**Background**

Pilots who film and survey over long distances, and small operators who carry sensors, need a 10-inch FPV quadcopter: four propellers, flown by radio from the picture of a nose camera. They buy it from a catalogue, fly it from fields, break it and mend it themselves. It sells at a middle price. The maker builds radio-controlled aircraft and plans 2,000 a year.

**Goals**

- Carry 4 kg of payload besides the battery pack.
- Hover with that load within the pack's steady current, and lift about twice the flying weight within its burst current.
- Get up to 45 N from each rotor, at 14,500 rpm, without a blade touching anything.
- Weigh no more than 1.05 kg without pack and payload.
- Stay within 620 x 570 mm in plan with the propellers turning.
- Let the pilot tilt the camera by hand from level to at least 35 degrees up.
- Let a pilot change a broken arm in the field with hand tools and no soldering.

**Constraints**

- Pack: six cells, 25.2 V full and 21.6 V nominal, 10 Ah, 1.35 kg, 60 A steady and 180 A for 10 s, with an XT60 plug.
- Propellers: the trade's 10 x 5 size, 254 mm across, with a 5 mm bore.
- Circuit boards: M3 on the standard 30.5 mm square, so that users can change them.
- Camera: the 19 mm micro size, with M2 side threads.
- Radio: 5.8 GHz video and 915 MHz control, each with its own antenna.
- Use: outdoors in dry weather, on grass and dust.
- The workshop is not equipped to cut carbon-fibre laminate, and its board line cannot carry narrow boards singly.

# The design

**What the load asks of the rotors**

Like parts suggest a craft of 0.85 kg, but its own parts and leads add up to about 1.0 kg. With pack and payload that makes 6.35 kg, or 62 N, so each rotor hovers at 15.6 N. A 254 mm disc needs at least 170 W for that, and about 265 W with real blades. Four of them, with 15% lost in motors and electronics, draw some 1,250 W: 58 A at 21.6 V. The pack gives 60 A, so this is tight. By the same sum 180 A gives about 33 N a rotor, a little over twice the weight. The full 45 N is for one or two rotors at a time, when the craft corrects itself in a gust.

At 45 N and 14,500 rpm the ideal torque is 0.56 N m, and blade losses bring it near 0.9. A 900 rpm/V motor gives 0.0106 N m/A, so 85 A makes 0.90 N m and 43 A makes 0.45. Hover needs about 0.3. I therefore drive the propellers directly; a smaller geared motor would add a pair of gears and two more bearings at each corner.

**Where the motors stand**

The motors stand 301 mm apart across and 260 mm fore and aft, so the discs sweep 555 x 514 mm. The front and rear discs pass 6 mm apart. A square on the same 398 mm diagonal would open that gap to 27 mm, but bring the blades within 4 mm of the posts at the tail, against 11 mm now. A 301 mm square also fits the brief and clears everything, but its arms are 14 mm longer and bend about 30% more. I take the short arms and pay with the small gap.

A frame cut in one piece would save screws, but one broken arm would scrap it. So there are four separate arms, clamped between a 3 mm main plate and a 3 mm clamp plate, two M3 screws to each. One arm pattern serves all corners, two of them turned over. The screw holes alone would let an arm swing, so a 3 mm dowel in each heel, 22 mm from the nearer screw, sets its angle. The play left takes 1 to 2 mm of the gap.

**The sheet, and what it costs**

The plates and arms are routed, which needs no mould and suits 2,000 a year. The workshop cannot cut carbon fibre, so the plates are phenolic laminate: light, insulating under the boards, and no screen to the antennas. It is also soft, about 8 GPa, and that rules it out for the arms. The arm is 7 mm thick, tapers from 15.5 to 12 mm, and stands free for 154 mm. In phenolic it would bend about 16 mm at 45 N and lean the motor 9 degrees inward. The blades turn 37 mm above the arm's middle, so each disc would move 37 x sin 9.4° x sin 35.5° = 3.5 mm toward its neighbour: 7 mm for the pair, against 6. So the arms are woven carbon of 50 GPa, cut outside, and bend 2.6 mm. Carbon conducts, but the main plate keeps it off the boards; what it takes from the radio's range is to be tested.

**Motors and propellers**

I buy the wound stators, magnets and bearings, and turn the base, bell, ring and shaft. Two 5 x 11 x 5 mm bearings sit in the base's tube against shoulders. The lift must not hang on rubber or glue, so a screw and washer on the shaft's lower end bear on the lower inner ring, metal on metal. An O-ring under the shaft's collar only preloads the bearings.

The bell is 7075 aluminium, with a mild steel ring of 1.7 mm wall round fourteen magnets. Teeth on the bell space the magnets, and windows between its six spokes let air through the windings. Dry weather allows this openness. The bell's serrated seat drives the propeller, which is moulded in glass-filled nylon; the two hands need a mould each.

**Between the decks**

Eight 35 mm standoffs carry a 3 mm top plate; 2 mm would save 8 g, but be stressed near its limit beside the windows. The speed controller lies low, near the motor leads, with the flight controller above it, both on silicone grommets and the 30.5 mm square. Both are made in panels for the board line. Each motor channel measures its own current and holds it to 85 A at the peak and 60 A for longer.

I estimate that a 180 A burst leaves 55 W in the speed controller. For 10 s that is 550 J, which the board and a 12.7 g finned aluminium plate under it can soak up at a mean rise of about 25 K. The transistors get hotter, by the drop across the thermal pads and by what hover has already warmed, so their temperature in the burst must be measured. A fan would serve only those seconds.

The receiver lies on the rear deck and the video transmitter stands over it on 8 mm posts. Both antennas sit in a moulded TPU tail mount: the mast rises at 35 degrees between the rear discs, and the control antenna lies across, below them. The camera hangs between two side plates that the decks clamp. Its side screws hold the tilt by friction, and a curved slot stops it at 0 and 40 degrees.

Three 18 AWG leads run along each arm in a braided sleeve, taped at both ends. The 12 AWG battery leads are tied to the rear arm posts and rise through an open notch in the top plate's tail. From there they run forward over the pack, and the pilot's strap must hold them down, since loose they could reach the blades. They are cut for a pack about 60 mm high. The 9 V video socket has five ways and the 5 V sockets four, so the video plug does not fit the camera or the receiver.

**Building and mending**

Press nuts and dowels go into the main plate first, then the arms, clamp plate, standoffs and motors. The heat sink, boards, tail, radio and camera follow. The top plate carries only the battery pads, so eight screws open the craft. The propellers go on last.

To change an arm, the pilot takes out its four motor screws, cuts the tape, removes eight screws from below and drops the clamp plate. The motor stays on its leads.

**Against the brief**

- Payload of 4 kg: to be tested. At twice the weight a 2 mm top plate would see about 84 MPa beside its windows, near what phenolic bears; at 3 mm it sees 84 x (2/3)² = 37 MPa. The clamp plate needs a load test under the arms' heels.
- Hover within 60 A: to be tested. It is 58 A on paper at 21.6 V, and more as the pack runs down. Below 1,250 / 60 = 20.8 V it misses the limit, so a low-voltage alarm must bring the craft down before that, or the buyer be asked to take less payload. With full load 10 minutes would empty the pack, so a flight is shorter.
- Twice the weight at 180 A: to be tested. The rotors should give it, and at 31 N each the discs close by 1.1 x 31/45 = 0.8 mm, less than at the 45 N below. The battery plug is rated at 60 A, so the 10 s burst through it must be tested too. If it overheats, the flight controller must allow less current, and so less lift, or the buyer a larger plug.
- 45 N without touching: to be tested. With the carbon arms the discs close by 7 x 8/50 = 1.1 mm and the play takes up to 2, which leaves about 3 mm for the give of the phenolic plates at the arms' roots. That give must be measured at 45 N before the craft flies, even empty, since a gust can call for full thrust at any time. For the same reason it must never fly on phenolic arms. The price of the carbon arms is open.
- Mass: to be weighed; the parts and leads add up to about 1.0 kg, close to the 1.05 allowed.
- Plan size: met, 555 x 514 mm of the 620 x 570 allowed.
- Camera tilt: met, 0 to 40 degrees where 35 are asked.
- Arm change without soldering: met, with hex keys and a knife; the pilot also needs fresh tape and thread locker.
- Battery plug, propeller, board and camera fits: met, with an XT60, a 5.1 mm bore on a 5 mm shaft, M3 on 30.5 mm, and M2 screws into a 19 mm camera. Radio range is to be tested.
- Grass and dust in dry weather: to be tested, as only the bearings are shielded. The open boards and motors would not stand rain.
- Price: not costed.

There is no fuse or main switch. The radio disarms the motors, and only pulling the plug isolates the craft. That saves mass and a joint in the 180 A path, but leaves nothing to break a short circuit. It stays open until the buyer agrees to it, or a fuse and switch that bear 180 A are added. On short leads the plug would stand between the rear propellers, which could cut the hand if disarming fails. So the leads are long enough to bring it over the middle of the craft, its nearest corner 185 - 127 = 58 mm from the discs in plan.

Release waits for every test named above.

design.py (build123d, millimetres) builds the pieces and their assembly, and ends with product, the parts list, where each made piece names the folder of its shop programs. Its other words: bodies: what moves as one, the first standing still; joins: how the copies of a body hold; joints: a tree, each at 0 in the pose drawn; holds_by: the pair that keeps a setting, or hand, or load; flexible: thin and springy; stops: copies that meet at the end of a range; cables: drawn only; order: each copy with the way it comes from, and how far; show: about six seconds of the product at work; in_place: wound, tied or threaded where it sits; carries: the load of its use; yearly: how many are made in a year; spec: the ratings, loads, sizes and flows of such a product; drives: what moves each axis; tools: tool points with their payload; balances: it walks, flies, swims or balances. Part 1 of 2:

FILE: design.py
"""10-inch FPV quadcopter. The nose points to -y, the tail to +y; the origin lies on the floor under the middle of the four motors."""
import math

from build123d import *


# ---- Frame ----
MOTOR_X, MOTOR_Y, ARM_ANGLE = 150.5, 130, 35.5
CLAMP_T, ARM_T, MAIN_T, TOP_T, SIDE_T = 3, 7, 3, 3, 2  # plate thicknesses
DECK_GAP = 35
BUTTON_D, BUTTON_H = 5.7, 1.65  # ISO 7380 M3 head; the craft stands on eight of them
Z_CLAMP = BUTTON_H
Z_ARM = Z_CLAMP + CLAMP_T
Z_MAIN = Z_ARM + ARM_T
Z_DECK = Z_MAIN + MAIN_T
Z_TOP = Z_DECK + DECK_GAP
M3_CLEAR, M3_CLOSE, M2_CLEAR = 3.2, 3.1, 2.2
NUT_AT, ARM_POST, NOSE_POST, TAIL_POST = (22.3, 31.5), (12, 42), (18.7, -81), (12, 105)
POST_D, POST_THREAD = 5, 10
DOWEL_AT, DOWEL_D, DOWEL_TIGHT, DOWEL_FREE = (5.5, 17), 3, 2.97, 3.03  # ISO 2338; a dowel in each heel sets the arm's angle, and with it the gap between the propellers
PRESS_NUT_D, PRESS_NUT_H, PRESS_HOLE_D, PRESS_SHANK_D, PRESS_SHANK_H = 8, 2, 4.5, 4.65, 2.5  # the serrated shank bites into the plate
STACK_PITCH, SMALL_PITCH = 30.5, 20  # the two standard squares for FPV boards
BAY_Y = 73  # middle of the rear bay
KEY_HOLE_D = 6.5  # lets the stack screws through the clamp plate

# Outlines are corners (x, y, radius); those of the decks give the half on +x, from nose to tail.
NOSE_LOBE = [(10, -92, 1.5), (18.5, -91.5, 7), (24.5, -83, 8), (23, -75, 6), (18.3, -70.5, 3)]
TAIL_EAR = [(17.5, 104, 6), (15, 110.5, 5), (9, 114.5, 2.5), (6, 108, 4), (5, 100.3, 4)]
TOP_OUTLINE = [(5.5, -83.3, 4), (7.8, -87.5, 2), *NOSE_LOBE, (19.7, -38, 4), (16.2, -33, 4), (16.2, 34, 8), (19.7, 47, 14), (15, 65, 30), (13.7, 88.5, 10), (16.3, 97.5, 10), *TAIL_EAR]
TOP_WINDOWS = [
    [(8.2, -64.8, 1.3), (9.7, -70, 2), (8.8, -79, 1.5), (3, -79, 1.5), (2, -72, 2)],
    [(2.2, -17.5, 1), (2.2, -28.7, 1), (11.5, -28.7, 1)],
    [(2.3, 19.5, 1), (12, 32.5, 1), (2.3, 32.5, 1)],
    [(4.6, 52, 1), (9.9, 60, 2), (8.8, 76.3, 1), (4.4, 76.3, 1)],
]
TOP_DIAMOND = [(0, -41.5, 3), (-10, -48.5, 1.2), (0, -59.5, 2), (10, -48.5, 1.2)]
MAIN_OUTLINE = [(6.5, -78, 3), (7.5, -87.5, 2), *NOSE_LOBE, (18, -47, 4), (28.7, -36, 6), (28.7, -28, 6), (19.5, -12, 12), (19.5, 12, 12), (28.7, 28, 6), (28.7, 36, 6),
                (21.3, 47, 4), (21.3, 57, 6), (13.8, 66, 5), (13, 82, 3), (23, 91.5, 4), (16.5, 98.5, 2), *TAIL_EAR]
MAIN_WINDOWS = [[(1.5, -62, 1), (1.5, -72.5, 1), (7.5, -72.5, 1), (7.5, -55, 1)]]
CENTRE_WINDOW = [(0, -14, 3), (6.5, -7, 3), (6.5, 7, 3), (0, 14, 3), (-6.5, 7, 3), (-6.5, -7, 3)]
CLAMP_QUARTER = [(19.5, 11, 12), (28.5, 28, 6), (28.5, 35.5, 6), (16.5, 47.5, 5), (7.5, 47.5, 4), (3, 43, 3)]
ARM_TIP = [(-145, 7.75, 25), (-27, 6, 20), (-14.5, 7.5, 2.5), (-13.5, 15, 4.2), (0, 11, 6), (13.5, 15, 4.2), (14.5, 6.5, 3)]  # about the motor's axis, x outward
ARM_NOSE = (21, 0, 4)
ARM_ROOT = [(20, 47.8, 8), (7, 47.3, 3), (0.1, 42, 2), (0.1, 12.5, 2), (10, 12.5, 3), (11.5, 20.5, 2), (20.5, 20.5, 4), (27.8, 27, 4), (28.7, 33.4, 4)]  # in the frame; the heels meet on the middle line
MOTOR_CIRCLE, SMALL_MOTOR_CIRCLE, SHAFT_HOLE_D = 19, 16, 8  # the standard 19 x 19 and 16 x 16 motor patterns: four M3 on these circles
PAD_T = 3  # the pack rides well above the screw heads
PAD_OUTLINE = [(6.2, 10.4, 1.5), (12.5, 10.4, 3), (15.9, 4.5, 4), (15.9, -30.5, 4), (12.8, -37.6, 2.5), (7, -37.6, 2), (6.2, -33, 2), (7.8, -28.5, 2), (4.4, -18, 3), (4.6, -8.7, 2), (7.2, -4.5, 3)]

# ---- Camera ----
CAMERA_W, CAMERA_BACK, CAMERA_FRONT, LENS_D, LENS_NECK_D, LENS_REACH = 19, 5.5, 4, 13.5, 12, 13.5  # the 19 mm micro camera standard, about its pivot
CAMERA_Y, CAMERA_Z = -90, Z_DECK + DECK_GAP / 2
CAMERA_TILT, CAMERA_MOST = 15, 40
SPRING_WASHER_D, SPRING_WASHER_T = 4.5, 0.5
LOCK_R = 5.5  # the locking screw stands above the pivot and runs in a curved slot
TABS = [(-83.2, 4), (-58.7, 3)]  # y of the middle, length
TAB_H, TAB_PLAY, RELIEF = 2, 0.05, 2  # RELIEF: notches beside the tabs clear the cutter's radius
SLOT_R, SLOT_OVER = 0.8, 0.6  # a slot runs on past its tab until its round corners touch the tab's
SIDE_EDGE = DECK_GAP / 2 + 0.04  # the side plates stand proud of the posts, so the decks clamp them
SIDE_NOSE = [(-93, SIDE_EDGE, 4), (-103.7, 8, 6)]  # y, height above the pivot, radius
SIDE_TAIL = [(-52.5, SIDE_EDGE, 1), (-52.5, 12, 2), (-58, 5, 4)]
SIDE_VENT_Y, SIDE_VENT_L, SIDE_VENT_W, SIDE_VENT_PITCH = -72, 17, 4, 8.5

BASE_D, BASE_T, BASE_BEVEL, SCALLOP_D, SCALLOP_AT = 32, 5, 1, 13, 16
STATOR_D, STATOR_H, STATOR_Z, STATOR_BORE, YOKE_D, TEETH, TOOTH_W, SHOE_T, SLOT_MOUTH = 31, 15, 8, 14, 17.6, 12, 2.6, 1.1, 1.8
END_TURN = 2
TUBE_D, TUBE_TOP, TUBE_BORE, SHOULDER_D = STATOR_BORE - 0.04, 24, 9.6, 15.4
BEARING_BORE, BEARING_D, BEARING_W, BEARING_RING_D, BALL_D, LOWER_BEARING_Z = 5, 11, 5, 6.9, 1.6, 3  # ball bearing 685ZZ
BEARING_SEAT_D, JOURNAL_D = BEARING_D - 0.01, BEARING_BORE - 0.01  # fits M6 and g6: the outer rings are pressed in, and the shaft slides through the inner ones
BELL_D, RING_BORE, RING_Z, RING_TOP = 37.3, 33.9, 5.5, 26  # the ring's wall carries the magnets' flux without saturating
POLES, MAGNET_ARC, AIR_GAP, BOND = 14, 21, 0.25, 0.02
COMB_W, COMB_H = 1.25, 1.5  # teeth on the bell's spigot stand between the magnets and space them
SPIGOT_Z, SPIGOT_BORE, BELL_ROOF, BELL_RIM, BELL_CROWN, SEAT_Z, SEAT_D, BELL_BEVEL = STATOR_Z + STATOR_H, 32, RING_TOP, 28.5, 29.7, 30.5, 14, 0.8
SERRATIONS, SERRATION_DEEP = 20, 0.3  # the seat bites into the propeller's hub
SPOKES, SPOKE_W, WINDOW_IN, WINDOW_OUT, WINDOW_R = 6, 2.2, 8.3, 15.8, 1.7
SHAFT_D, SHAFT_TOP, SHAFT_THREAD, SHAFT_PRESS = 5, 46.5, 9, 0.03  # M5 propeller shaft
COLLAR_D, SHAFT_TAP, SHAFT_DRILL, SHAFT_HOLLOW_D, SHAFT_HOLLOW, SHAFT_BEVEL = 6.8, 7, 9, 2, 6, 0.5
ORING_CORD, ORING_SQUEEZED, WASHER_D, WASHER_T = 1, 0.8, 7, 0.5
SHAFT_Z = LOWER_BEARING_Z  # the washer seats on the shaft's end and on the lower inner ring, and takes the lift
COLLAR_Z = TUBE_TOP + ORING_SQUEEZED  # the O-ring between collar and upper inner ring only preloads the bearings
LEAD_IN = 0.3

# ---- Propeller 10 x 5, three blades; heights from its seat ----
PROP_R, PROP_PITCH, BLADES = 127, 127, 3
HUB_D, HUB_H, HUB_BORE, HUB_DRAFT = 18, 8, 5.1, 2
CORE_IN, CORE_OUT, CORE_RIB, HUB_ROOF = 4.4, 7, 2, 2.2  # cored from below
BLADE_Z, ROOT_SLOPE, EDGE_LAND, CAMBER = 3.1, 22, 0.6, 0.065  # gives 45 N at 14,500 rpm
BLADE_ROWS = [  # radius, leading edge, trailing edge, thickness
    (5, 6, -5, 3.6), (12, 7.7, -5.6, 3.6), (19, 9.1, -6.5, 3.5), (27, 10, -7.9, 3.3), (38, 10.6, -9.2, 3), (51, 11.1, -8.8, 2.7), (63, 11.2, -7.7, 2.4), (76, 10.9, -6.5, 2.2),
    (89, 10.2, -5.4, 1.9), (102, 8.8, -4.4, 1.7), (113, 6.9, -3.6, 1.4), (120, 5.3, -3.2, 1.3), (124.5, 3.8, -2.9, 1.2), (PROP_R, 1.4, -2.7, 1.1)]
PROP_NUT_H, PROP_NUT_AF, PROP_NUT_FLANGE = 7.1, 8, 11.8  # DIN 6926 M5
ROTORS = {  # side, end, sense seen from above (1 is anticlockwise), angle of one blade
    "rear right": (-1, 1, -1, 1.5), "front right": (-1, -1, 1, 92), "front left": (1, -1, -1, 98.5), "rear left": (1, 1, 1, 62)}

BOARD_T, BOARD_HOLE_D, GROMMET_D, GROMMET_H, M3_NUT_H, LOCK_NUT_H = 1.6, 4, 6.2, 7.4, 2.4, 4  # the lock nuts squeeze each grommet from 8
SPACER_H, SPACER_AF = 5, 5.5
SINK_W, SINK_L, SINK_T, FINS, FIN_T, FIN_H, FIN_PITCH, FIN_R = 37, 50, 1.5, 9, 1, 4.3, 2.75, 0.4  # the fins hang under the speed controller, along the line of flight
Z_SINK = Z_DECK + SPACER_H
Z_GROMMET = Z_SINK + SINK_T
Z_ESC = Z_GROMMET + (GROMMET_H - BOARD_T) / 2
Z_FC = Z_ESC + GROMMET_H
FILLER_T = 2.5  # soft; the low-side transistors and the shunts press into it
FILLER_HALF = [(17.5, 11.5, 1), (11.5, 11.5, 1), (11.5, 19, 1), (17.5, 19, 1), (17.5, 24.5, 1), (4.5, 24.5, 1)]
ESC_W, ESC_END, TONGUE_W, TONGUE_END = 42, 25, 31.6, 35
ESC_QUARTER = [(ESC_W / 2, ESC_END, 1.5), (TONGUE_W / 2, ESC_END, 1), (TONGUE_W / 2, TONGUE_END, 3)]
PHASE_PAD_X, PHASE_PAD_YS, PHASE_HOLE_D, BATTERY_PAD, BATTERY_SLOT = 19, (2.9, 8.7, 21.6), 1.6, (4, 29.7), (3.2, 7.2)
FC_END, FC_SIDE, FC_EAR = 19.5, 18.5, 19.5
FC_OUTLINE = [(FC_EAR, -FC_END, 4), (FC_EAR, -12, 2), (FC_SIDE, -10.5, 2), (FC_SIDE, 10.5, 2), (FC_EAR, 12, 2), (FC_EAR, FC_END, 4)]
SOCKET_DEEP, SOCKET_H, SOCKET_BACK, PLUG_H, PLUG_IN, PLUG_OUT, PLUG_GRIP = 4.25, 2.9, 0.8, 1.9, 3, 2, 0.04  # JST SH, 1 mm pitch
SOCKETS = {  # pins, x and y of the mouth, top of its board, angle (0 opens toward the nose); the 9 V video socket has a way more than the 5 V ones, so their plugs can't be swapped
    "esc": (8, -1, SOCKET_BACK - TONGUE_END, Z_ESC + BOARD_T, 0), "fc": (8, -4.5, SOCKET_BACK - FC_END, Z_FC + BOARD_T, 0), "camera": (4, 6, SOCKET_BACK - FC_END, Z_FC + BOARD_T, 0),
    "video": (5, 4.6, FC_END - SOCKET_BACK, Z_FC + BOARD_T, 180), "radio": (4, -4.1, FC_END - SOCKET_BACK, Z_FC + BOARD_T, 180)}
CAP_D, CAP_H, CAP_AT, CAP_LEG_D, CAP_LEG_PITCH = 8, 16, (11.3, 30.3), 0.6, 3.5
VTX_W, VTX_L, VTX_H, VTX_FAN_D, VTX_THREAD = 24, 40, 10.5, 17, 4.5
VTX_POST_AF, VTX_POST_H, VTX_POST_STUD = 3, 8, 4  # the transmitter stands over the receiver, with room for its pigtail
Z_VTX = Z_DECK + VTX_POST_H
RX_W, RX_L, RX_H, RX_Y, RX_FOAM = 16, 27, 4, 68, 1
MMCX_D, MMCX_GRIP, MMCX_IN, MMCX_OUT, MMCX_Z, MMCX_BODY, MMCX_REACH = 2.4, 0.01, 3, 1.5, 3, 3.6, 8  # MMCX, for the video antenna
UFL_D, UFL_H, UFL_AT, UFL_REACH = 2, 1.2, (-4, 11.5), 4  # U.FL, for the receiver's antenna
PIGTAIL_D, PIGTAIL_R, COAX_D = 1.8, 6, 1.1

# ---- Tail; heights from the deck ----
SLEEVE_D, SLEEVE_BORE, SLEEVE_H, TAIL_DRAFT = 9, POST_D - 0.3, 19, 1  # the soft sleeves stretch over the posts
MAST_Y, MAST_Z, MAST_ANGLE, MAST_L, MAST_D, MAST_CAP_D, MAST_CAP_L = 113.5, 11, 35, 162, 3.6, 13, 14
HOOD_W, HOOD_WALL, HOOD_FRONT, HOOD_REAR = 17, 2.4, 104, 119.5
HOOD_LEAN = 3  # of the hood's two open ends, where the mould's halves shut on each other
SMA_D, SMA_PITCH, SMA_HOLE_D, SMA_AF, SMA_HEX_H, SMA_THREAD, SMA_NUT_H, SMA_TAIL = 6.35, 0.706, 6.5, 8, 2, 11, 2, 8  # SMA, 1/4-36 UNS
SMA_SEAT_AF = SMA_AF + 0.1  # a hexagonal seat under the hood keeps the jack from turning
NOTCH_W, NOTCH_H = 2.4, 3  # lets the receiver's coaxial lead out through the hood's rear wall
STRUTS, STRUT_W = [((12.2, 108.5), (17.8, 139)), ((7, 118), (14.9, 139))], 2
DIPOLE_Y, DIPOLE_Z, DIPOLE_SPAN, DIPOLE_WIRE_D, DIPOLE_SLEEVE_D, DIPOLE_TIP_L = 140.5, 3.6, 143, 1.8, 3, 17
BAR_L, BAR_W, CLIP_L, CLIP_W, CLIP_H, CLIP_THROAT, CLIP_MOUTH = 41, 4.4, 7, 6, 6.5, DIPOLE_SLEEVE_D - 0.2, 2.2
XT60_W, XT60_T, XT60_L, XT60_CAP_L, XT60_PITCH, XT60_SHANK_D = 15.6, 8.2, 16, 8, 7.2, 4.5  # XT60 plug
XT60_AT = (0, 12, 121)  # the plug lies on the pack, some 60 mm high, over the middle of the craft and away from the propellers
MOTOR_LEAD_D, BATTERY_LEAD_D, SIGNAL_WIRE_D = 2.3, 4.4, 0.8  # 18, 12 and 28 AWG silicone wire
LEAD_X, LEAD_Z, LEAD_RISE = 7, 34.5, 28  # the battery leads pass the rear arm posts, and are tied to them
TIE_W, TIE_T, TIE_LOOP, TIE_HEAD = 2.5, 1, 7.4, (5, 3.6, 4.7)
TIE_IN, TIE_OUT = LEAD_X - BATTERY_LEAD_D / 2, ARM_POST[0] + POST_D / 2
TAPE_W, TAPE_T, TAPE_AT = 9, 0.3, (-33, -118)
BRAID_W, BRAID_T = 9, 0.3  # a braided sleeve lies flat round each motor's three leads
BRAID_H = MOTOR_LEAD_D + 2 * BRAID_T

ON = (Align.CENTER, Align.CENTER, Align.MIN)
UNDER = (Align.CENTER, Align.CENTER, Align.MAX)
OVER = Rot(180, 0, 0)
CORNERS = [(side, end) for side, end, _, _ in ROTORS.values()]


def four(x, y):
    return [(side * x, end * y) for side, end in CORNERS]


def pair(x, y):
    return [(-x, y), (x, y)]


def square(pitch, y=0):
    return [(u, y + v) for u, v in four(pitch / 2, pitch / 2)]


def bolt_circle(d):
    return square(d / math.sqrt(2))


def flipped(corners):
    return [(-x, y, r) for x, y, r in reversed(corners)]


def upended(corners):
    return [(x, -y, r) for x, y, r in reversed(corners)]


def rounded(corners, plane=Plane.XY):
    """A face through corners (x, y, radius)."""
    with BuildSketch(plane, mode=Mode.PRIVATE) as sketch:
        with BuildLine():
            FilletPolyline(*[c[:2] for c in corners], radius=[c[2] for c in corners], close=True)
        make_face()
    face = sketch.sketch.face()
    return face if face.normal_at().dot(plane.z_dir) > 0 else -face


def half_section(points):
    """A section (radius, z) to revolve about Z."""
    return Face(Wire.make_polygon([(r, 0, z) for r, z in points]))


def sector(inner, outer, count, rib, corner):
    """One of count openings in a ring, about +x, between ribs of even width."""
    with BuildSketch(mode=Mode.PRIVATE) as ring:
        Circle(outer)
        Circle(inner, mode=Mode.SUBTRACT)
        with PolarLocations(outer, count, 180 / count):
            Rectangle(2 * outer, rib, mode=Mode.SUBTRACT)
    opening = ring.faces().sort_by(Axis.X)[-1]
    return opening.fillet_2d(corner, opening.vertices())


def on_arm(x, y):
    """A point of the frame, seen from the tip of the rear left arm."""
    point = Vector(x - MOTOR_X, y - MOTOR_Y).rotate(Axis.Z, -ARM_ANGLE)
    return point.X, point.Y


def arm_width(x):
    (x0, y0, _), (x1, y1, _) = ARM_TIP[:2]
    return 2 * (y0 + (y1 - y0) * (x - x0) / (x1 - x0))


def tab_slots():
    with BuildSketch(mode=Mode.PRIVATE) as slots:
        for y, length in TABS:
            with Locations(*pair((CAMERA_W + SIDE_T) / 2, y)):
                RectangleRounded(SIDE_T + TAB_PLAY, length + 2 * SLOT_OVER, SLOT_R)
    return slots.sketch


POSTS = [*four(*ARM_POST), *pair(*NOSE_POST), *pair(*TAIL_POST)]


# ---- Frame ----
def make_top_plate():
    with BuildPart() as plate:
        extrude(rounded(TOP_OUTLINE + flipped(TOP_OUTLINE)), TOP_T)
        for window in [TOP_DIAMOND, *TOP_WINDOWS, *map(flipped, TOP_WINDOWS)]:
            extrude(rounded(window), TOP_T, mode=Mode.SUBTRACT)
        extrude(tab_slots(), TOP_T, mode=Mode.SUBTRACT)
        with Locations(*POSTS):
            Hole(M3_CLEAR / 2)
    return plate.part


def make_main_plate():
    with BuildPart() as plate:
        extrude(rounded(MAIN_OUTLINE + flipped(MAIN_OUTLINE)), MAIN_T)
        for window in [CENTRE_WINDOW, *MAIN_WINDOWS, *map(flipped, MAIN_WINDOWS)]:
            extrude(rounded(window), MAIN_T, mode=Mode.SUBTRACT)
        extrude(tab_slots(), MAIN_T, mode=Mode.SUBTRACT)
        with Locations(*POSTS):
            Hole(M3_CLOSE / 2)
        with Locations(*square(STACK_PITCH), *square(STACK_PITCH, BAY_Y)):
            Hole(M3_CLEAR / 2)
        with Locations(*square(SMALL_PITCH), *square(SMALL_PITCH, BAY_Y)):
            Hole(M2_CLEAR / 2)
        with Locations(*four(*NUT_AT)):
            Hole(PRESS_HOLE_D / 2)
        with Locations(*four(*DOWEL_AT)):
            Hole(DOWEL_TIGHT / 2)
    return plate.part


def make_clamp_plate():
    half = upended(CLAMP_QUARTER) + CLAMP_QUARTER
    with BuildPart() as plate:
        extrude(rounded(half + flipped(half)), CLAMP_T)
        extrude(rounded(CENTRE_WINDOW), CLAMP_T, mode=Mode.SUBTRACT)
        with Locations(*four(*ARM_POST), *four(*NUT_AT)):
            Hole(M3_CLEAR / 2)
        with Locations(*square(STACK_PITCH)):
            Hole(KEY_HOLE_D / 2)
    return plate.part


def make_arm():
    root = [(*on_arm(x, y), r) for x, y, r in ARM_ROOT]
    with BuildPart() as arm:
        extrude(rounded([*upended(ARM_TIP[1:])[::-1], ARM_NOSE, *ARM_TIP[::-1], *root]), ARM_T)
        with BuildSketch():
            with PolarLocations((MOTOR_CIRCLE + SMALL_MOTOR_CIRCLE) / 4, 4, 45):
                SlotCenterToCenter((MOTOR_CIRCLE - SMALL_MOTOR_CIRCLE) / 2, M3_CLEAR)
            Circle(SHAFT_HOLE_D / 2)
        extrude(amount=ARM_T, mode=Mode.SUBTRACT)
        with Locations(on_arm(*ARM_POST), on_arm(*NUT_AT)):
            Hole(M3_CLOSE / 2)
        with Locations(on_arm(*DOWEL_AT)):
            Hole(DOWEL_FREE / 2)
    return arm.part


def make_camera_plate():
    """Lies flat: its x is the frame's y, its y the height above the camera's pivot."""
    edge, end, top = SIDE_EDGE, DECK_GAP / 2 + TAB_H, []
    for y, length in TABS:
        a, b = y - length / 2, y + length / 2
        top += [(a - RELIEF, edge, 0.2), (a - RELIEF, edge - 1.2, 0.9), (a, edge - 1.2, 0.9), (a, end, 0.4),
                (b, end, 0.4), (b, edge - 1.2, 0.9), (b + RELIEF, edge - 1.2, 0.9), (b + RELIEF, edge, 0.2)]
    half = SIDE_NOSE[::-1] + top + SIDE_TAIL
    with BuildPart() as plate:
        extrude(rounded(half + upended(half)), SIDE_T)
        with BuildSketch():
            with Locations((SIDE_VENT_Y, 0)), GridLocations(0, SIDE_VENT_PITCH, 1, 3):
                SlotOverall(SIDE_VENT_L, SIDE_VENT_W)
            with BuildLine(mode=Mode.PRIVATE):
                swing = CenterArc((CAMERA_Y, 0), LOCK_R, 89, 2 - CAMERA_MOST)
            SlotArc(swing, M2_CLEAR)
        extrude(amount=SIDE_T, mode=Mode.SUBTRACT)
        with Locations((CAMERA_Y, 0)):
            Hole(M2_CLEAR / 2)
    return plate.part


def make_battery_pad():
    with BuildPart() as pad:
        extrude(rounded(PAD_OUTLINE), PAD_T)
    return pad.part


# ---- Motor ----
def make_motor_base():
    seat, bore, tube, c = BEARING_SEAT_D / 2, TUBE_BORE / 2, TUBE_D / 2, LEAD_IN
    lower, upper = LOWER_BEARING_Z + BEARING_W, TUBE_TOP - BEARING_W
    with BuildPart() as base:
        revolve(half_section([
            (seat + c, 0), (BASE_D / 2 - c, 0), (BASE_D / 2, c), (BASE_D / 2, BASE_T - BASE_BEVEL), (BASE_D / 2 - BASE_BEVEL, BASE_T), (SHOULDER_D / 2, BASE_T), (SHOULDER_D / 2, STATOR_Z),
            (tube, STATOR_Z), (tube, TUBE_TOP - c), (tube - c, TUBE_TOP), (seat + c, TUBE_TOP), (seat, TUBE_TOP - c), (seat, upper), (bore, upper),
            (bore, lower), (seat, lower), (seat, c)]), Axis.Z)
        with PolarLocations(SCALLOP_AT, 4):  # cooling air comes in here, and the leads go out
            Hole(SCALLOP_D / 2)
        with Locations(*bolt_circle(MOTOR_CIRCLE)):
            Hole(3 / 2)
    return base.part


def make_stator_core():
    with BuildPart() as core:
        with BuildSketch(Plane.XY.offset(STATOR_Z)):
            Circle(STATOR_D / 2)
            Circle(STATOR_D / 2 - SHOE_T, mode=Mode.SUBTRACT)
            with PolarLocations(STATOR_D / 2, TEETH, 180 / TEETH):
                Rectangle(4 * SHOE_T, SLOT_MOUTH, mode=Mode.SUBTRACT)
            with PolarLocations((STATOR_D - SHOE_T) / 4, TEETH):
                Rectangle((STATOR_D - SHOE_T) / 2, TOOTH_W)
            Circle(YOKE_D / 2)
            Circle(STATOR_BORE / 2, mode=Mode.SUBTRACT)
        extrude(amount=STATOR_H)
    return core.part


def make_winding():
    inner, outer, middle = YOKE_D / 2 + 0.2, STATOR_D / 2 - SHOE_T - 0.5, STATOR_Z + STATOR_H / 2
    with BuildPart() as coil:
        for r in (inner, outer):
            width = 2 * r * math.tan(math.pi / TEETH) - 0.4
            with BuildSketch(Plane.YZ.offset(r)), Locations((0, middle)):
                RectangleRounded(width, STATOR_H + 2 * END_TURN, 0.45 * width)
        loft()
        with Locations((outer, 0, middle)):
            Box(STATOR_D, TOOTH_W, STATOR_H, mode=Mode.SUBTRACT)
    with BuildPart() as winding:
        with PolarLocations(0, TEETH):
            add(coil.part)
        with BuildSketch(Plane.XY.offset(STATOR_Z - END_TURN - 0.3)):  # the wires that run from coil to coil
            Circle(outer - 1.5)
            Circle(inner + 0.5, mode=Mode.SUBTRACT)
        extrude(amount=0.8)
    return winding.part


def magnet_notch():
    """The room between two teeth of the bell's comb, with the cutter's way in and out."""
    return sector(SPIGOT_BORE / 2 - 3, RING_BORE / 2 + 3, POLES, COMB_W, WINDOW_R)


def make_bell():
    spigot, comb, c = RING_BORE / 2 - BOND, SPIGOT_Z - COMB_H, LEAD_IN
    with BuildPart() as bell:
        revolve(half_section([
            (SHAFT_D / 2 + c, BELL_ROOF), (SPIGOT_BORE / 2, BELL_ROOF), (SPIGOT_BORE / 2, comb),
            (spigot - c, comb), (spigot, comb + c), (spigot, RING_TOP), (BELL_D / 2, RING_TOP), (BELL_D / 2, BELL_RIM - BELL_BEVEL), (BELL_D / 2 - BELL_BEVEL, BELL_RIM),
            (SEAT_D / 2 + BELL_BEVEL, BELL_CROWN), (SEAT_D / 2, SEAT_Z), (SHAFT_D / 2, SEAT_Z), (SHAFT_D / 2, BELL_ROOF + c)]), Axis.Z)
        with BuildSketch(), PolarLocations(0, POLES):
            add(magnet_notch())
        extrude(amount=SPIGOT_Z, mode=Mode.SUBTRACT)
        with BuildSketch(), PolarLocations(0, SPOKES):
            add(sector(WINDOW_IN, WINDOW_OUT, SPOKES, SPOKE_W, WINDOW_R))
        extrude(amount=SEAT_Z, mode=Mode.SUBTRACT)
        with Locations((0, 0, SEAT_Z)), PolarLocations(0, SERRATIONS // 2, angular_range=180):
            Box(SEAT_D + 2, SERRATION_DEEP * math.sqrt(2), SERRATION_DEEP * math.sqrt(2), rotation=(45, 0, 0), mode=Mode.SUBTRACT)
    return bell.part


def make_flux_ring():
    with BuildPart() as ring:
        with BuildSketch(Plane.XY.offset(RING_Z)):
            Circle(BELL_D / 2)
            Circle(RING_BORE / 2, mode=Mode.SUBTRACT)
        extrude(amount=RING_TOP - RING_Z)
        chamfer(ring.edges().filter_by(GeomType.CIRCLE).group_by(Axis.Z)[-1].sort_by(SortBy.RADIUS)[0], LEAD_IN)
        chamfer(ring.edges().filter_by(GeomType.CIRCLE).group_by(Axis.Z)[0], LEAD_IN)
    return ring.part


def make_magnet():
    inner, outer = STATOR_D / 2 + AIR_GAP, RING_BORE / 2 - BOND
    with BuildPart() as magnet:
        revolve(half_section([(inner, STATOR_Z), (outer, STATOR_Z), (outer, SPIGOT_Z), (inner, SPIGOT_Z)]), Axis.Z, MAGNET_ARC)
    return magnet.part


def make_shaft():
    journal, press = JOURNAL_D / 2, (SHAFT_D + SHAFT_PRESS) / 2
    with BuildPart() as shaft:
        revolve(half_section([
            (0, SHAFT_Z), (journal - LEAD_IN, SHAFT_Z), (journal, SHAFT_Z + LEAD_IN), (journal, COLLAR_Z), (COLLAR_D / 2, COLLAR_Z), (COLLAR_D / 2, BELL_ROOF), (press, BELL_ROOF),
            (press, SEAT_Z - 0.5), (SHAFT_D / 2, SEAT_Z), (SHAFT_D / 2, SHAFT_TOP - SHAFT_BEVEL), (SHAFT_D / 2 - SHAFT_BEVEL, SHAFT_TOP), (0, SHAFT_TOP)]), Axis.Z)
        with Locations(Plane.XY.offset(SHAFT_TOP)):
            CounterSinkHole(SHAFT_HOLLOW_D / 2, SHAFT_HOLLOW_D / 2 + LEAD_IN, SHAFT_HOLLOW, 60)
        with Locations(Pos(0, 0, SHAFT_Z) * OVER):  # M3 for the retaining screw
            CounterSinkHole(3 / 2, 3.2 / 2, SHAFT_TAP, 60)
            Hole(2.5 / 2, SHAFT_DRILL)
    return shaft.part


# ---- Propeller ----
def blade_line(row, sense):
    """Points (y, z, thickness) of the camber line at one radius, from the leading to the trailing edge."""
    r, lead, trail, thick = row
    slope = min(PROP_PITCH / (2 * math.pi * r), math.tan(math.radians(ROOT_SLOPE)))
    chord, line = lead - trail, []
    for u in (0, 0.05, 0.15, 0.3, 0.5, 0.75, 1):
        y = lead - u * chord
        fullness = 2.6 * math.sqrt(u) * (1 - u)
        line.append((sense * y, BLADE_Z + (0.5 - u) * chord * slope + 4 * CAMBER * chord * u * (1 - u), EDGE_LAND + (thick - EDGE_LAND) * fullness))
    return line


def blade_section(row, sense):
    line, steps = blade_line(row, sense), [0, 0.08, 0.19, 0.33, 0.52, 0.76, 1]
    back, face = ([Vector(row[0], y, z + way * t / 2) for y, z, t in line] for way in (1, -1))
    return Face(Wire([Edge.make_spline(back, parameters=steps), Edge.make_line(back[-1], face[-1]), Edge.make_spline(face, parameters=steps), Edge.make_line(face[0], back[0])]))


def propeller(sense):
    taper = HUB_H / 2 * math.tan(math.radians(HUB_DRAFT))
    with BuildPart() as blade:
        loft([blade_section(row, sense) for row in BLADE_ROWS])
    with BuildPart() as prop:
        revolve(half_section([(0, 0), (HUB_D / 2 - taper, 0), (HUB_D / 2, HUB_H / 2), (HUB_D / 2 - taper, HUB_H), (0, HUB_H)]), Axis.Z)
        with PolarLocations(0, BLADES):
            add(blade.part)
        with BuildSketch(), PolarLocations(0, 2 * BLADES):
            add(sector(CORE_IN, CORE_OUT, 2 * BLADES, CORE_RIB, 0.8))
        extrude(amount=HUB_H - HUB_ROOF, taper=1, mode=Mode.SUBTRACT)
        Hole(HUB_BORE / 2)
    return prop.part


def make_propeller_ccw():
    return propeller(1)


def make_propeller_cw():
    return propeller(-1)


# ---- Tail ----
MAST_PLANE = Plane((0, MAST_Y, MAST_Z), x_dir=(1, 0, 0), z_dir=(0, math.cos(math.radians(MAST_ANGLE)), math.sin(math.radians(MAST_ANGLE))))
HOOD_ENDS = [Plane((0, y, 0), z_dir=(0, way, math.tan(math.radians(HOOD_LEAN)))) for y, way in ((HOOD_FRONT, -1), (HOOD_REAR, 1))]


def hood(wall):
    """The sloping seat of the SMA jack, or with wall the room under it, which is open to the front."""
    with BuildPart(mode=Mode.PRIVATE) as block:
        front, rear = HOOD_FRONT, HOOD_REAR - wall
        with BuildSketch(), Locations((0, (front + rear) / 2)):
            Rectangle(HOOD_W - 2 * wall, rear - front)
        extrude(amount=SLEEVE_H - 1 + wall, taper=TAIL_DRAFT)
        for plane in (MAST_PLANE.offset(-wall), *HOOD_ENDS):
            split(bisect_by=plane, keep=Keep.BOTTOM)
    return block.part


def hood_room():
    """The room under the hood, with the seat of the jack's hexagon and the notch for the coaxial lead. Both are open downward, the way the core draws."""
    with BuildPart(mode=Mode.PRIVATE) as room:
        with BuildSketch(MAST_PLANE.offset(-HOOD_WALL)):
            RegularPolygon(SMA_SEAT_AF / 2, 6, major_radius=False, rotation=30)
            Rectangle(SMA_SEAT_AF, 2 * SMA_AF, align=(Align.CENTER, Align.MIN))
        extrude(amount=-SMA_HEX_H)
        add(split(hood(HOOD_WALL), MAST_PLANE.offset(-HOOD_WALL - SMA_HEX_H), Keep.BOTTOM, mode=Mode.PRIVATE))
        add(hood(HOOD_WALL), mode=Mode.INTERSECT)
        with BuildSketch(Plane.XZ.offset(-HOOD_REAR)):
            SlotOverall(2 * NOTCH_H, NOTCH_W, rotation=90)
            Rectangle(NOTCH_W, NOTCH_H, align=(Align.CENTER, Align.MAX), mode=Mode.SUBTRACT)
        extrude(amount=2 * HOOD_WALL)
        split(bisect_by=HOOD_ENDS[1], keep=Keep.BOTTOM)
    return room.part


def make_tail_mount():
    with BuildPart() as mount:
        add(hood(0))
        with BuildSketch(), Locations(*pair(*TAIL_POST)):
            Circle(SLEEVE_D / 2)
        extrude(amount=SLEEVE_H, taper=TAIL_DRAFT)
        for side in (-1, 1):
            for (x0, y0), (x1, y1) in STRUTS:
                with BuildSketch():
                    Polygon(*[(side * x + way * STRUT_W / 2, y) for x, y, way in ((x0, y0, -1), (x0, y0, 1), (x1, y1, 1), (x1, y1, -1))], align=None)
                extrude(amount=CLIP_H - 1.5, taper=TAIL_DRAFT)
        with BuildSketch(), Locations((0, DIPOLE_Y)):
            Rectangle(BAR_L - CLIP_L, BAR_W)
        extrude(amount=DIPOLE_Z - DIPOLE_SLEEVE_D / 2, taper=TAIL_DRAFT)
        with BuildSketch(), Locations(*pair((BAR_L - CLIP_L) / 2, DIPOLE_Y)):
            Rectangle(CLIP_L, CLIP_W)
        extrude(amount=CLIP_H, taper=TAIL_DRAFT)
        with BuildSketch(Plane.YZ), Locations((DIPOLE_Y, DIPOLE_Z)):  # the clips' throat, with its lead-in
            Circle(CLIP_THROAT / 2)
            Polygon((-CLIP_MOUTH / 2, 0), (CLIP_MOUTH / 2, 0), (CLIP_MOUTH / 2, 1.6), (CLIP_MOUTH / 2 + 0.6, 3), (-CLIP_MOUTH / 2 - 0.6, 3), (-CLIP_MOUTH / 2, 1.6), align=None)
        extrude(amount=BAR_L, both=True, mode=Mode.SUBTRACT)
        add(hood_room(), mode=Mode.SUBTRACT)
        with Locations(MAST_PLANE):
            Cylinder(SMA_HOLE_D / 2, 2 * HOOD_WALL + 1, mode=Mode.SUBTRACT)
        with Locations(*pair(*TAIL_POST)):
            Hole(SLEEVE_BORE / 2)
    return mount.part


def make_sma_jack():
    """z = 0 is the outer face of the seat."""
    with BuildPart() as jack:
        with BuildSketch(Plane.XY.offset(-HOOD_WALL)):
            RegularPolygon(SMA_AF / 2, 6, major_radius=False, rotation=30)
        extrude(amount=-SMA_HEX_H)
        with Locations((0, 0, -HOOD_WALL)):
            Cylinder(SMA_D / 2, SMA_THREAD, align=ON)
            Cylinder(1.7, SMA_TAIL, align=UNDER)
    return jack.part


def make_mast_antenna():
    start, neck = SMA_NUT_H + 1, MAST_L - MAST_CAP_L
    with BuildPart() as mast:
        revolve(half_section([(0, start + 7), (3.2, start + 7), (3.2, start + 10), (2.4, start + 11), (2.4, start + 18), (MAST_D / 2, start + 20), (MAST_D / 2, neck - 5), (2.6, neck - 3),
                              (MAST_CAP_D / 2, neck), (MAST_CAP_D / 2, MAST_L - 0.8), (MAST_CAP_D / 2 - 0.8, MAST_L), (0, MAST_L)]), Axis.Z)
        with BuildSketch(Plane.XY.offset(start)):
            RegularPolygon(SMA_AF / 2, 6, major_radius=False)
        extrude(amount=8)
        Cylinder(SMA_D / 2, SMA_THREAD - HOOD_WALL, align=ON, mode=Mode.SUBTRACT)
    return mast.part


def make_dipole_antenna():
    with BuildPart() as dipole:
        Cylinder(DIPOLE_WIRE_D / 2, DIPOLE_SPAN - 1, rotation=(0, 90, 0))
        Cylinder(DIPOLE_SLEEVE_D / 2, BAR_L, rotation=(0, 90, 0))
        with Locations(*pair((DIPOLE_SPAN - DIPOLE_TIP_L) / 2, 0)):
            Cylinder(DIPOLE_SLEEVE_D / 2, DIPOLE_TIP_L, rotation=(0, 90, 0))
        fillet([dipole.faces().sort_by(Axis.X)[k].edge() for k in (0, -1)], 1)
        with BuildSketch(Plane.XY):  # the moulded feed point
            Polygon((-6, 0), (-2, -4), (-1.5, -7), (1.5, -7), (2, -4), (6, 0), align=None)
        extrude(amount=1.3, both=True)
    return dipole.part


# ---- Boards ----
def board(half):
    with BuildPart() as bare:
        extrude(rounded(half + flipped(half)), BOARD_T)
        with Locations(*square(STACK_PITCH)):
            Hole(BOARD_HOLE_D / 2)
    return bare.part


def make_speed_controller():
    with BuildPart() as esc:
        add(board(upended(ESC_QUARTER) + ESC_QUARTER))
        with Locations(*four(*CAP_AT)), GridLocations(0, CAP_LEG_PITCH, 1, 2):
            Hole(CAP_LEG_D / 2 + 0.1)
        with BuildSketch(), Locations(*pair(*BATTERY_PAD)):  # the bared ends of the battery leads lie in these
            SlotOverall(BATTERY_SLOT[1], BATTERY_SLOT[0], rotation=90)
        extrude(amount=BOARD_T, mode=Mode.SUBTRACT)
        with Locations(*[point for y in PHASE_PAD_YS for point in four(PHASE_PAD_X, y)]):
            Hole(PHASE_HOLE_D / 2)
    return esc.part


def make_flight_controller():
    return board(FC_OUTLINE)


def sink_section():
    """Corners (x, z, radius); z = 0 is the face that the fins hang from."""
    fins = [((k - (FINS - 1) / 2) * FIN_PITCH + side * FIN_T / 2, z) for k in range(FINS) for side, z in ((-1, 0), (-1, -FIN_H), (1, -FIN_H), (1, 0))]
    return [(x, z, FIN_R) for x, z in [(-SINK_W / 2, SINK_T), (-SINK_W / 2, 0), *fins, (SINK_W / 2, 0), (SINK_W / 2, SINK_T)]]


def make_heat_sink():
    with BuildPart() as sink:
        extrude(rounded(sink_section(), Plane.XZ), SINK_L / 2, both=True)
        with Locations(*square(STACK_PITCH)):
            Hole(M3_CLEAR / 2)
    return sink.part


def make_thermal_pad():
    with BuildPart() as pad:
        extrude(rounded(upended(FILLER_HALF) + FILLER_HALF), FILLER_T)
    return pad.part


# ---- Bought parts ----
CAMERA_INLET, VTX_INLET, RX_INLET = Pos(0, CAMERA_BACK, 3.5) * Rot(0, 0, 180), Pos(0, -VTX_L / 2, 2), Pos(0, -RX_L / 2, (RX_H - SOCKET_H) / 2)  # the units' own JST SH sockets
VTX_AERIAL, RX_AERIAL = Pos(0, VTX_L / 2 + MMCX_OUT, MMCX_Z) * Rot(-90, 0, 0), Pos(*UFL_AT, RX_H)


def screw(d, length, head_d, head_h, key, button):
    with BuildPart() as part:
        with BuildSketch(Plane.XZ):
            with BuildLine():
                Polyline((key * 0.6, head_h), (0, head_h), (0, -length), (0.38 * d, -length), (d / 2, 0.12 * d - length), (d / 2, 0), (head_d / 2, 0), (head_d / 2, 0.25 if button else 0.9 * head_h))
                if button:
                    RadiusArc((head_d / 2, 0.25), (key * 0.6, head_h), -0.55 * head_d)
                else:
                    Polyline((head_d / 2, 0.9 * head_h), (0.45 * head_d, head_h), (key * 0.6, head_h))
            make_face()
        revolve(axis=Axis.Z)
        with BuildSketch(Plane.XY.offset(head_h)):
            RegularPolygon(key / 2, 6, major_radius=False)
        extrude(amount=-0.6 * head_h, mode=Mode.SUBTRACT)
    return part.part


def make_button_screw(length):
    return screw(3, length, BUTTON_D, BUTTON_H, 2, True)


def make_motor_screw():
    return screw(3, ARM_T + BASE_T, 5.5, 3, 2.5, False)


def make_small_screw(length):
    return screw(2, length, 3.8, 2, 1.5, False)


def make_nut(d, flats, height):
    with BuildPart() as nut:
        with BuildSketch():
            RegularPolygon(flats / 2, 6, major_radius=False)
        extrude(amount=height)
        revolve(half_section([(d / 2, 0), (flats / 2, 0), (0.6 * flats, 0.06 * flats), (0.6 * flats, height - 0.06 * flats), (flats / 2, height), (d / 2, height)]), Axis.Z, mode=Mode.INTERSECT)
    return nut.part


def make_lock_nut():
    with BuildPart() as nut:
        add(make_nut(3, 5.5, M3_NUT_H))
        revolve(half_section([(1.5, M3_NUT_H), (2.6, M3_NUT_H), (2.6, LOCK_NUT_H - 0.4), (2.2, LOCK_NUT_H), (1.5, LOCK_NUT_H)]), Axis.Z)
    return nut.part


def make_propeller_nut():
    with BuildPart() as nut:
        revolve(half_section([(0, 0), (PROP_NUT_FLANGE / 2, 0), (PROP_NUT_FLANGE / 2, 0.9), (3.8, 1.8), (3.8, PROP_NUT_H - 0.6), (3.2, PROP_NUT_H), (0, PROP_NUT_H)]), Axis.Z)
        with BuildSketch():
            RegularPolygon(PROP_NUT_AF / 2, 6, major_radius=False)
        extrude(amount=PROP_NUT_H - 1.7)
        Hole(SHAFT_D / 2)
    return nut.part


def make_press_nut():
    with BuildPart() as nut:
        Cylinder(PRESS_NUT_D / 2, PRESS_NUT_H, align=ON)
        chamfer(nut.edges().sort_by(Axis.Z)[-1], LEAD_IN)
        Cylinder(PRESS_SHANK_D / 2, PRESS_SHANK_H, align=UNDER)
        Hole(3 / 2)
    return nut.part


def make_standoff():
    with BuildPart() as post:
        Cylinder(POST_D / 2, DECK_GAP, align=ON)
        chamfer(post.edges().filter_by(GeomType.CIRCLE), LEAD_IN)
        with Locations((0, 0, POST_THREAD / 2), (0, 0, DECK_GAP - POST_THREAD / 2)):
            Cylinder(3 / 2, POST_THREAD, mode=Mode.SUBTRACT)
    return post.part


def make_dowel():
    with BuildPart() as dowel:
        Cylinder(DOWEL_D / 2, ARM_T + MAIN_T, align=ON)
        chamfer(dowel.edges().filter_by(GeomType.CIRCLE), LEAD_IN)
    return dowel.part


def make_transmitter_post():
    with BuildPart() as post:
        with BuildSketch():
            RegularPolygon(VTX_POST_AF / 2, 6, major_radius=False, rotation=30)
        extrude(amount=VTX_POST_H)
        with Locations((0, 0, VTX_POST_H)):
            Cylinder(2 / 2, VTX_POST_STUD, align=ON)
        Cylinder(2 / 2, VTX_THREAD, align=ON, mode=Mode.SUBTRACT)
    return post.part


def make_ring(bore, outside, height):
    with BuildPart() as ring:
        Cylinder(outside / 2, height, align=ON)
        Hole(bore / 2)
    return ring.part


def make_outer_ring():
    with BuildPart() as ring:
        add(make_ring(BEARING_RING_D + 0.4, BEARING_D, BEARING_W))
        with Locations((0, 0, BEARING_W / 2)):
            Torus((BEARING_BORE + BEARING_D) / 4, BALL_D / 2)
    return ring.part


def make_inner_ring():
    with BuildPart() as ring:
        add(make_ring(BEARING_BORE, BEARING_RING_D, BEARING_W))
        with Locations((0, 0, BEARING_W / 2)):  # raceway
            Torus((BEARING_BORE + BEARING_D) / 4, 0.53 * BALL_D, mode=Mode.SUBTRACT)
    return ring.part


def make_o_ring():
    with BuildPart() as ring:
        Torus((BEARING_BORE + ORING_CORD) / 2, ORING_CORD / 2)
    return ring.part


def make_grommet():
    low, high, r = (GROMMET_H - BOARD_T) / 2, (GROMMET_H + BOARD_T) / 2, GROMMET_D / 2
    with BuildPart() as grommet:
        revolve(half_section([(1.5, 0), (r - 0.4, 0), (r, 0.4), (r, low), (BOARD_HOLE_D / 2, low), (BOARD_HOLE_D / 2, high), (r, high), (r, GROMMET_H - 0.4), (r - 0.4, GROMMET_H), (1.5, GROMMET_H)]), Axis.Z)
    return grommet.part


def socket_room(pins):
    """The room for a plug, behind a mouth on y = 0."""
    with BuildPart(mode=Mode.PRIVATE) as room:
        with Locations((0, 0, SOCKET_H / 2)):
            Box(pins + 1, 2 * PLUG_IN, PLUG_H)
        with Locations((0, 0, SOCKET_H)):  # keyway
            Box(pins - 1, 2 * PLUG_IN - 2, 1.2)
    return room.part


def make_socket(pins):
    """Stands on z = 0 with its mouth on y = 0."""
    with BuildPart() as socket:
        Box(pins + 2, SOCKET_DEEP, SOCKET_H, align=(Align.CENTER, Align.MIN, Align.MIN))
        add(socket_room(pins), mode=Mode.SUBTRACT)
    return socket.part


def make_plug(pins):
    with BuildPart() as plug:
        with Locations((0, 0, SOCKET_H / 2)):
            Box(pins + 1 + PLUG_GRIP, PLUG_IN, PLUG_H, align=(Align.CENTER, Align.MIN, Align.CENTER))
            Box(pins + 2, PLUG_OUT, SOCKET_H - 0.2, align=(Align.CENTER, Align.MAX, Align.CENTER))
        with Locations((0, 0, SOCKET_H - 0.4)):  # key
            Box(pins - 1.2, 2 * PLUG_IN - 2.4, 0.6)
    return plug.part


def make_capacitor():
    """Stands on z = 0, its legs clipped under the board."""
    with BuildPart() as can:
        Cylinder(CAP_D / 2, CAP_H, align=ON)
        fillet(can.edges().filter_by(GeomType.CIRCLE), 0.6)
        with GridLocations(0, CAP_LEG_PITCH, 1, 2):
            Cylinder(CAP_LEG_D / 2, BOARD_T + 0.6, align=UNDER)
    return can.part


def make_foam(width, length, thickness):
    with BuildPart() as foam:
        Box(width, length, thickness, align=ON)
    return foam.part


def make_video_transmitter():
    with BuildPart() as vtx:
        with BuildSketch():
            RectangleRounded(VTX_W, VTX_L, 1.5)
        extrude(amount=VTX_H)
        chamfer(vtx.edges().group_by(Axis.Z)[-1], 0.6)
        with BuildSketch(Plane.XY.offset(VTX_H)):
            with Locations((0, -7)), PolarLocations(0, 3):  # fan grille
                add(sector(2.5, VTX_FAN_D / 2, 3, 1.5, 0.6))
            with Locations((0, VTX_L / 2)), GridLocations(3, 0, 6, 1):  # between the fins
                Rectangle(1.8, 30)
        extrude(amount=-4.5, mode=Mode.SUBTRACT)
        with Locations(VTX_AERIAL):
            Cylinder(MMCX_BODY / 2, MMCX_OUT, align=UNDER)
            Cylinder(MMCX_D / 2, MMCX_IN, align=UNDER, mode=Mode.SUBTRACT)
        with Locations(VTX_INLET):
            add(socket_room(5), mode=Mode.SUBTRACT)
        with Locations(*square(SMALL_PITCH)):
            Cylinder(2 / 2, VTX_THREAD, align=ON, mode=Mode.SUBTRACT)
    return vtx.part


def make_pigtail_plug():
    """A right-angle MMCX plug: it mates along -z, and its lead leaves along -y."""
    with BuildPart() as plug:
        Cylinder((MMCX_D + MMCX_GRIP) / 2, MMCX_IN - 0.2, align=UNDER)
        chamfer(plug.edges().sort_by(Axis.Z)[0], LEAD_IN)
        Box(MMCX_BODY, MMCX_BODY, MMCX_BODY, align=ON)
        with BuildSketch(Plane.XZ), Locations((0, MMCX_BODY / 2)):
            Circle(PIGTAIL_D / 2 + 0.4)
        extrude(amount=MMCX_REACH)
    return plug.part


def make_receiver():
    with BuildPart() as receiver:
        Box(RX_W, RX_L, RX_H, align=ON)
        fillet(receiver.edges().filter_by(Axis.Y), 1.5)
        with Locations(RX_AERIAL):
            Cylinder(UFL_D / 2, UFL_H, align=ON)
        with Locations(RX_INLET):
            add(socket_room(4), mode=Mode.SUBTRACT)
    return receiver.part


def make_antenna_plug():
    """A U.FL plug: it mates along -z, and its lead leaves along -x."""
    with BuildPart() as plug:
        Cylinder(UFL_D / 2 + 0.4, UFL_H + 0.8, align=ON)
        with BuildSketch(Plane.YZ), Locations((0, UFL_H)):
            Circle(COAX_D / 2 + 0.15)
        extrude(amount=-UFL_REACH)
        Cylinder((UFL_D - PLUG_GRIP) / 2, UFL_H, align=ON, mode=Mode.SUBTRACT)
    return plug.part

def make_camera():
    """Looks along -y from its pivot."""
    with BuildPart() as camera:
        with BuildSketch(Plane.XZ.offset(-CAMERA_BACK)):
            RectangleRounded(CAMERA_W, CAMERA_W, 2)
        extrude(amount=CAMERA_BACK + CAMERA_FRONT - 1.5)
        with BuildSketch(Plane.XZ.offset(CAMERA_FRONT - 1.5)):
            RectangleRounded(CAMERA_W, CAMERA_W, 2)
        extrude(amount=1.5, taper=35)
        with BuildSketch(Plane.XY):
            Polygon((0, -CAMERA_FRONT), (0, 0.8 - LENS_REACH), (LENS_D / 2 - 1.5, 0.8 - LENS_REACH), (LENS_D / 2 - 1, -LENS_REACH), (LENS_D / 2, 0.5 - LENS_REACH), (LENS_D / 2, 4 - LENS_REACH),
                    (LENS_NECK_D / 2, 4.5 - LENS_REACH), (LENS_NECK_D / 2, -CAMERA_FRONT - 2.5), (7.7, -CAMERA_FRONT - 2.5), (7.7, -CAMERA_FRONT), align=None)
        revolve(axis=Axis.Y)
        with Locations(*[(x, y, z) for x, y in pair(CAMERA_W / 2, 0) for z in (0, LOCK_R)]):
            Cylinder(2 / 2, 8, rotation=(0, 90, 0), mode=Mode.SUBTRACT)
        with Locations(CAMERA_INLET):
            add(socket_room(4), mode=Mode.SUBTRACT)
    return camera.part


def make_lens():
    with BuildPart() as lens:
        with BuildSketch(Plane.XY):
            with BuildLine():
                rim = Polyline((0, -LENS_REACH - 0.3), (0, 0.8 - LENS_REACH), (LENS_D / 2 - 1.6, 0.8 - LENS_REACH))
                TangentArc(rim @ 0, rim @ 1, tangent=(1, 0))
            make_face()
        revolve(axis=Axis.Y)
    return lens.part


def xt60_outline(grow):
    w, t = XT60_W / 2 + grow, XT60_T / 2 + grow
    return [(-t, -w, 0.5), (t, -w, 0.5), (t, w - 2.6, 0.5), (t - 2.6, w, 0.5), (2.6 - t, w, 0.5), (-t, w - 2.6, 0.5)]


def make_battery_plug():
    """The leads come in at z = 0."""
    with BuildPart() as plug:
        extrude(rounded(xt60_outline(0), Plane.XY.offset(XT60_CAP_L)), XT60_L)
        extrude(rounded(xt60_outline(-0.8), Plane.XY.offset(XT60_CAP_L + XT60_L)), -XT60_L / 2, mode=Mode.SUBTRACT)
        with Locations((0, XT60_PITCH / 2), (0, -XT60_PITCH / 2)):
            Hole(XT60_SHANK_D / 2)
    return plug.part


def make_plug_pin():
    with BuildPart() as pin:
        Cylinder(3.5 / 2, 7, align=ON)
        fillet(pin.edges().sort_by(Axis.Z)[-1], 1)
        with Locations((0, 0, 7)):
            Box(0.4, 4, 10, mode=Mode.SUBTRACT)
        Cylinder(XT60_SHANK_D / 2 + 0.02, XT60_L / 2, align=UNDER)
        with Locations((0, 0, -XT60_L / 2)):  # solder cup
            Cylinder(3.4 / 2, 5, align=ON, mode=Mode.SUBTRACT)
    return pin.part


def make_plug_cap():
    with BuildPart() as cap:
        loft([rounded(xt60_outline(-0.6)), rounded(xt60_outline(0.2), Plane.XY.offset(XT60_CAP_L))])
        with Locations((0, XT60_PITCH / 2), (0, -XT60_PITCH / 2)):
            Hole(BATTERY_LEAD_D / 2 + 0.1)
    return cap.part


def make_cable_tie():
    """Drawn tight across the crossing of a lead and a post, its tail cut flush."""
    with BuildPart() as tie:
        with BuildSketch():
            RectangleRounded(TIE_OUT - TIE_IN + 2 * TIE_T, TIE_LOOP + 2 * TIE_T, BATTERY_LEAD_D / 2 + TIE_T)
            RectangleRounded(TIE_OUT - TIE_IN, TIE_LOOP, BATTERY_LEAD_D / 2, mode=Mode.SUBTRACT)
        extrude(amount=TIE_W / 2, both=True)
        with Locations((0, (TIE_LOOP + TIE_T) / 2 + 0.3)):
            Box(*TIE_HEAD, align=(Align.CENTER, Align.MIN, Align.CENTER))
    return tie.part


def make_lead_sleeve():
    """Lies on the arm's top face, from tape to tape; x = 0 is the motor's axis."""
    with BuildPart() as sleeve:
        with BuildSketch(Plane.YZ.offset(TAPE_AT[1] - TAPE_W / 2)), Locations((0, BRAID_H / 2)):
            SlotOverall(BRAID_W, BRAID_H)
            SlotOverall(BRAID_W - 2 * BRAID_T, MOTOR_LEAD_D, mode=Mode.SUBTRACT)
        extrude(amount=TAPE_AT[0] - TAPE_AT[1] + TAPE_W)
    return sleeve.part


def make_tape(at):
    """Wound round an arm and the sleeve of its leads, about the middle of the arm's top face."""
    def wrap(x, grow):
        half, sleeve = arm_width(at + x) / 2 + grow, BRAID_W / 2 - 2 * BRAID_T + grow
        points = [(half, -ARM_T - grow), (half, grow / 2), (sleeve, BRAID_H + grow)]
        return Face(Wire.make_polygon([(x, y, z) for y, z in points] + [(x, -y, z) for y, z in reversed(points)]))

    with BuildPart() as tape:
        loft([wrap(x, TAPE_T) for x in (-TAPE_W / 2, TAPE_W / 2)])
        loft([wrap(x, 0) for x in (-TAPE_W / 2 - 1, TAPE_W / 2 + 1)], mode=Mode.SUBTRACT)
    return tape.part


# ---- Places ----
def tip(side, end):
    """The top of an arm under its motor, x outward."""
    return Pos(side * MOTOR_X, end * MOTOR_Y, Z_MAIN) * Rot(0, 0, end * (ARM_ANGLE if side > 0 else 180 - ARM_ANGLE))


TIPS = [tip(side, end) for side, end in CORNERS]
ARMS = [tip(side, end) * (Pos(0, 0, -ARM_T) if side == end else OVER) for side, end in CORNERS]  # two arms are turned over
SPINS = [Pos(side * MOTOR_X, end * MOTOR_Y, Z_MAIN) * Rot(0, 0, angle) for side, end, _, angle in ROTORS.values()]
SENSES = [sense for _, _, sense, _ in ROTORS.values()]
BEARING_ZS = (LOWER_BEARING_Z, TUBE_TOP - BEARING_W)
CAMERA = Pos(0, CAMERA_Y, CAMERA_Z) * Rot(-CAMERA_TILT, 0, 0)
CAMERA_SEATS = [CAMERA * Pos(side * (CAMERA_W / 2 + SIDE_T), 0, z) * Rot(0, side * 90, 0) for side in (-1, 1) for z in (0, LOCK_R)]
MAST = Pos(0, 0, Z_DECK) * MAST_PLANE.location
XT60 = Pos(*XT60_AT) * Rot(90, 0, 0) * Rot(0, 0, -90)  # flat, and open toward the nose
MOUTHS = {name: Pos(x, y, z) * Rot(0, 0, angle) for name, (_, x, y, z, angle) in SOCKETS.items()}
VTX, RX = Pos(0, BAY_Y, Z_VTX), Pos(0, RX_Y, Z_DECK + RX_FOAM)
INLETS = {"camera": CAMERA * CAMERA_INLET, "video": VTX * VTX_INLET, "radio": RX * RX_INLET}
MAGNETS = [Rot(0, 0, k * 360 / POLES - MAGNET_ARC / 2) for k in range(POLES)]

if __name__ == "__main__":
    arm, camera_plate, pad, standoff, press_nut = make_arm(), make_camera_plate(), make_battery_pad(), make_standoff(), make_press_nut()
    base, core, winding, bell, flux_ring, magnet, shaft = make_motor_base(), make_stator_core(), make_winding(), make_bell(), make_flux_ring(), make_magnet(), make_shaft()
    outer_ring, inner_ring = make_outer_ring(), make_inner_ring()
    o_ring, washer, propeller_nut = make_o_ring(), make_ring(M3_CLEAR, WASHER_D, WASHER_T), make_propeller_nut()
    clockwise, anticlockwise = make_propeller_cw(), make_propeller_ccw()
    shaft_screw, deck_screw, arm_screw, post_screw, stack_screw = (make_button_screw(length) for length in (6, 8, 16, 20, 30))
    motor_screw, small_screw, spacer, grommet = make_motor_screw(), make_small_screw(6), make_nut(3, SPACER_AF, SPACER_H), make_grommet()
    sockets, plugs = {pins: make_socket(pins) for pins in (8, 5, 4)}, {pins: make_plug(pins) for pins in (8, 5, 4)}
    outer_tape, inner_tape, plug_pin = *map(make_tape, TAPE_AT), make_plug_pin()
    lock_nut, cable_tie, dowel, lead_sleeve = make_lock_nut(), make_cable_tie(), make_dowel(), make_lead_sleeve()
    capacitor, thermal_pad, transmitter_post = make_capacitor(), make_thermal_pad(), make_transmitter_post()
    side_on, spring_washer = Plane.YZ.location, make_ring(M2_CLEAR, SPRING_WASHER_D, SPRING_WASHER_T)
    assembly = Compound(children=[
        Pos(0, 0, Z_MAIN) * make_main_plate(),  # Main plate-1
        Pos(0, 0, Z_CLAMP) * make_clamp_plate(),  # Clamp plate-1
        Pos(0, 0, Z_TOP) * make_top_plate(),  # Top plate-1
        *[place * arm for place in ARMS],  # Arm
        *[Pos(x, 0, CAMERA_Z) * side_on * camera_plate for x in (-CAMERA_W / 2 - SIDE_T, CAMERA_W / 2)],  # Camera plate
        Pos(0, 0, Z_TOP + TOP_T) * pad,  # Battery pad-1
        Pos(0, 0, Z_TOP + TOP_T + PAD_T) * Rot(0, 180, 0) * pad,  # Battery pad-2
        *[Pos(x, y, Z_DECK) * press_nut for x, y in four(*NUT_AT)],  # Press nut
        *[Pos(x, y, Z_ARM) * dowel for x, y in four(*DOWEL_AT)],  # Arm dowel
        *[Pos(x, y, Z_DECK) * standoff for x, y in POSTS],  # Standoff
        *[Pos(x, y, Z_CLAMP) * OVER * arm_screw for x, y in four(*NUT_AT)],  # Arm screw
        *[Pos(x, y, Z_CLAMP) * OVER * post_screw for x, y in POSTS[:4]],  # Long arm screw
        *[Pos(x, y, Z_MAIN) * OVER * deck_screw for x, y in POSTS[4:]],  # Deck screw
        *[Pos(x, y, Z_TOP + TOP_T) * deck_screw for x, y in POSTS],  # Deck screw
        *[place * base for place in TIPS],  # Motor base
        *[place * core for place in TIPS],  # Stator core
        *[place * winding for place in TIPS],  # Stator winding
        *[place * Pos(0, 0, z) * outer_ring for place in TIPS for z in BEARING_ZS],  # Bearing outer ring
        *[place * Pos(0, 0, z) * inner_ring for place in SPINS for z in BEARING_ZS],  # Bearing inner ring
        *[place * Pos(x, y, -ARM_T) * OVER * motor_screw for place in TIPS for x, y in bolt_circle(MOTOR_CIRCLE)],  # Motor screw
        *[place * bell for place in SPINS],  # Rotor bell
        *[place * flux_ring for place in SPINS],  # Rotor flux ring
        *[place * turn * magnet for place in SPINS for turn in MAGNETS[::2]],  # Rotor magnet north
        *[place * turn * magnet for place in SPINS for turn in MAGNETS[1::2]],  # Rotor magnet south
        *[place * shaft for place in SPINS],  # Rotor shaft
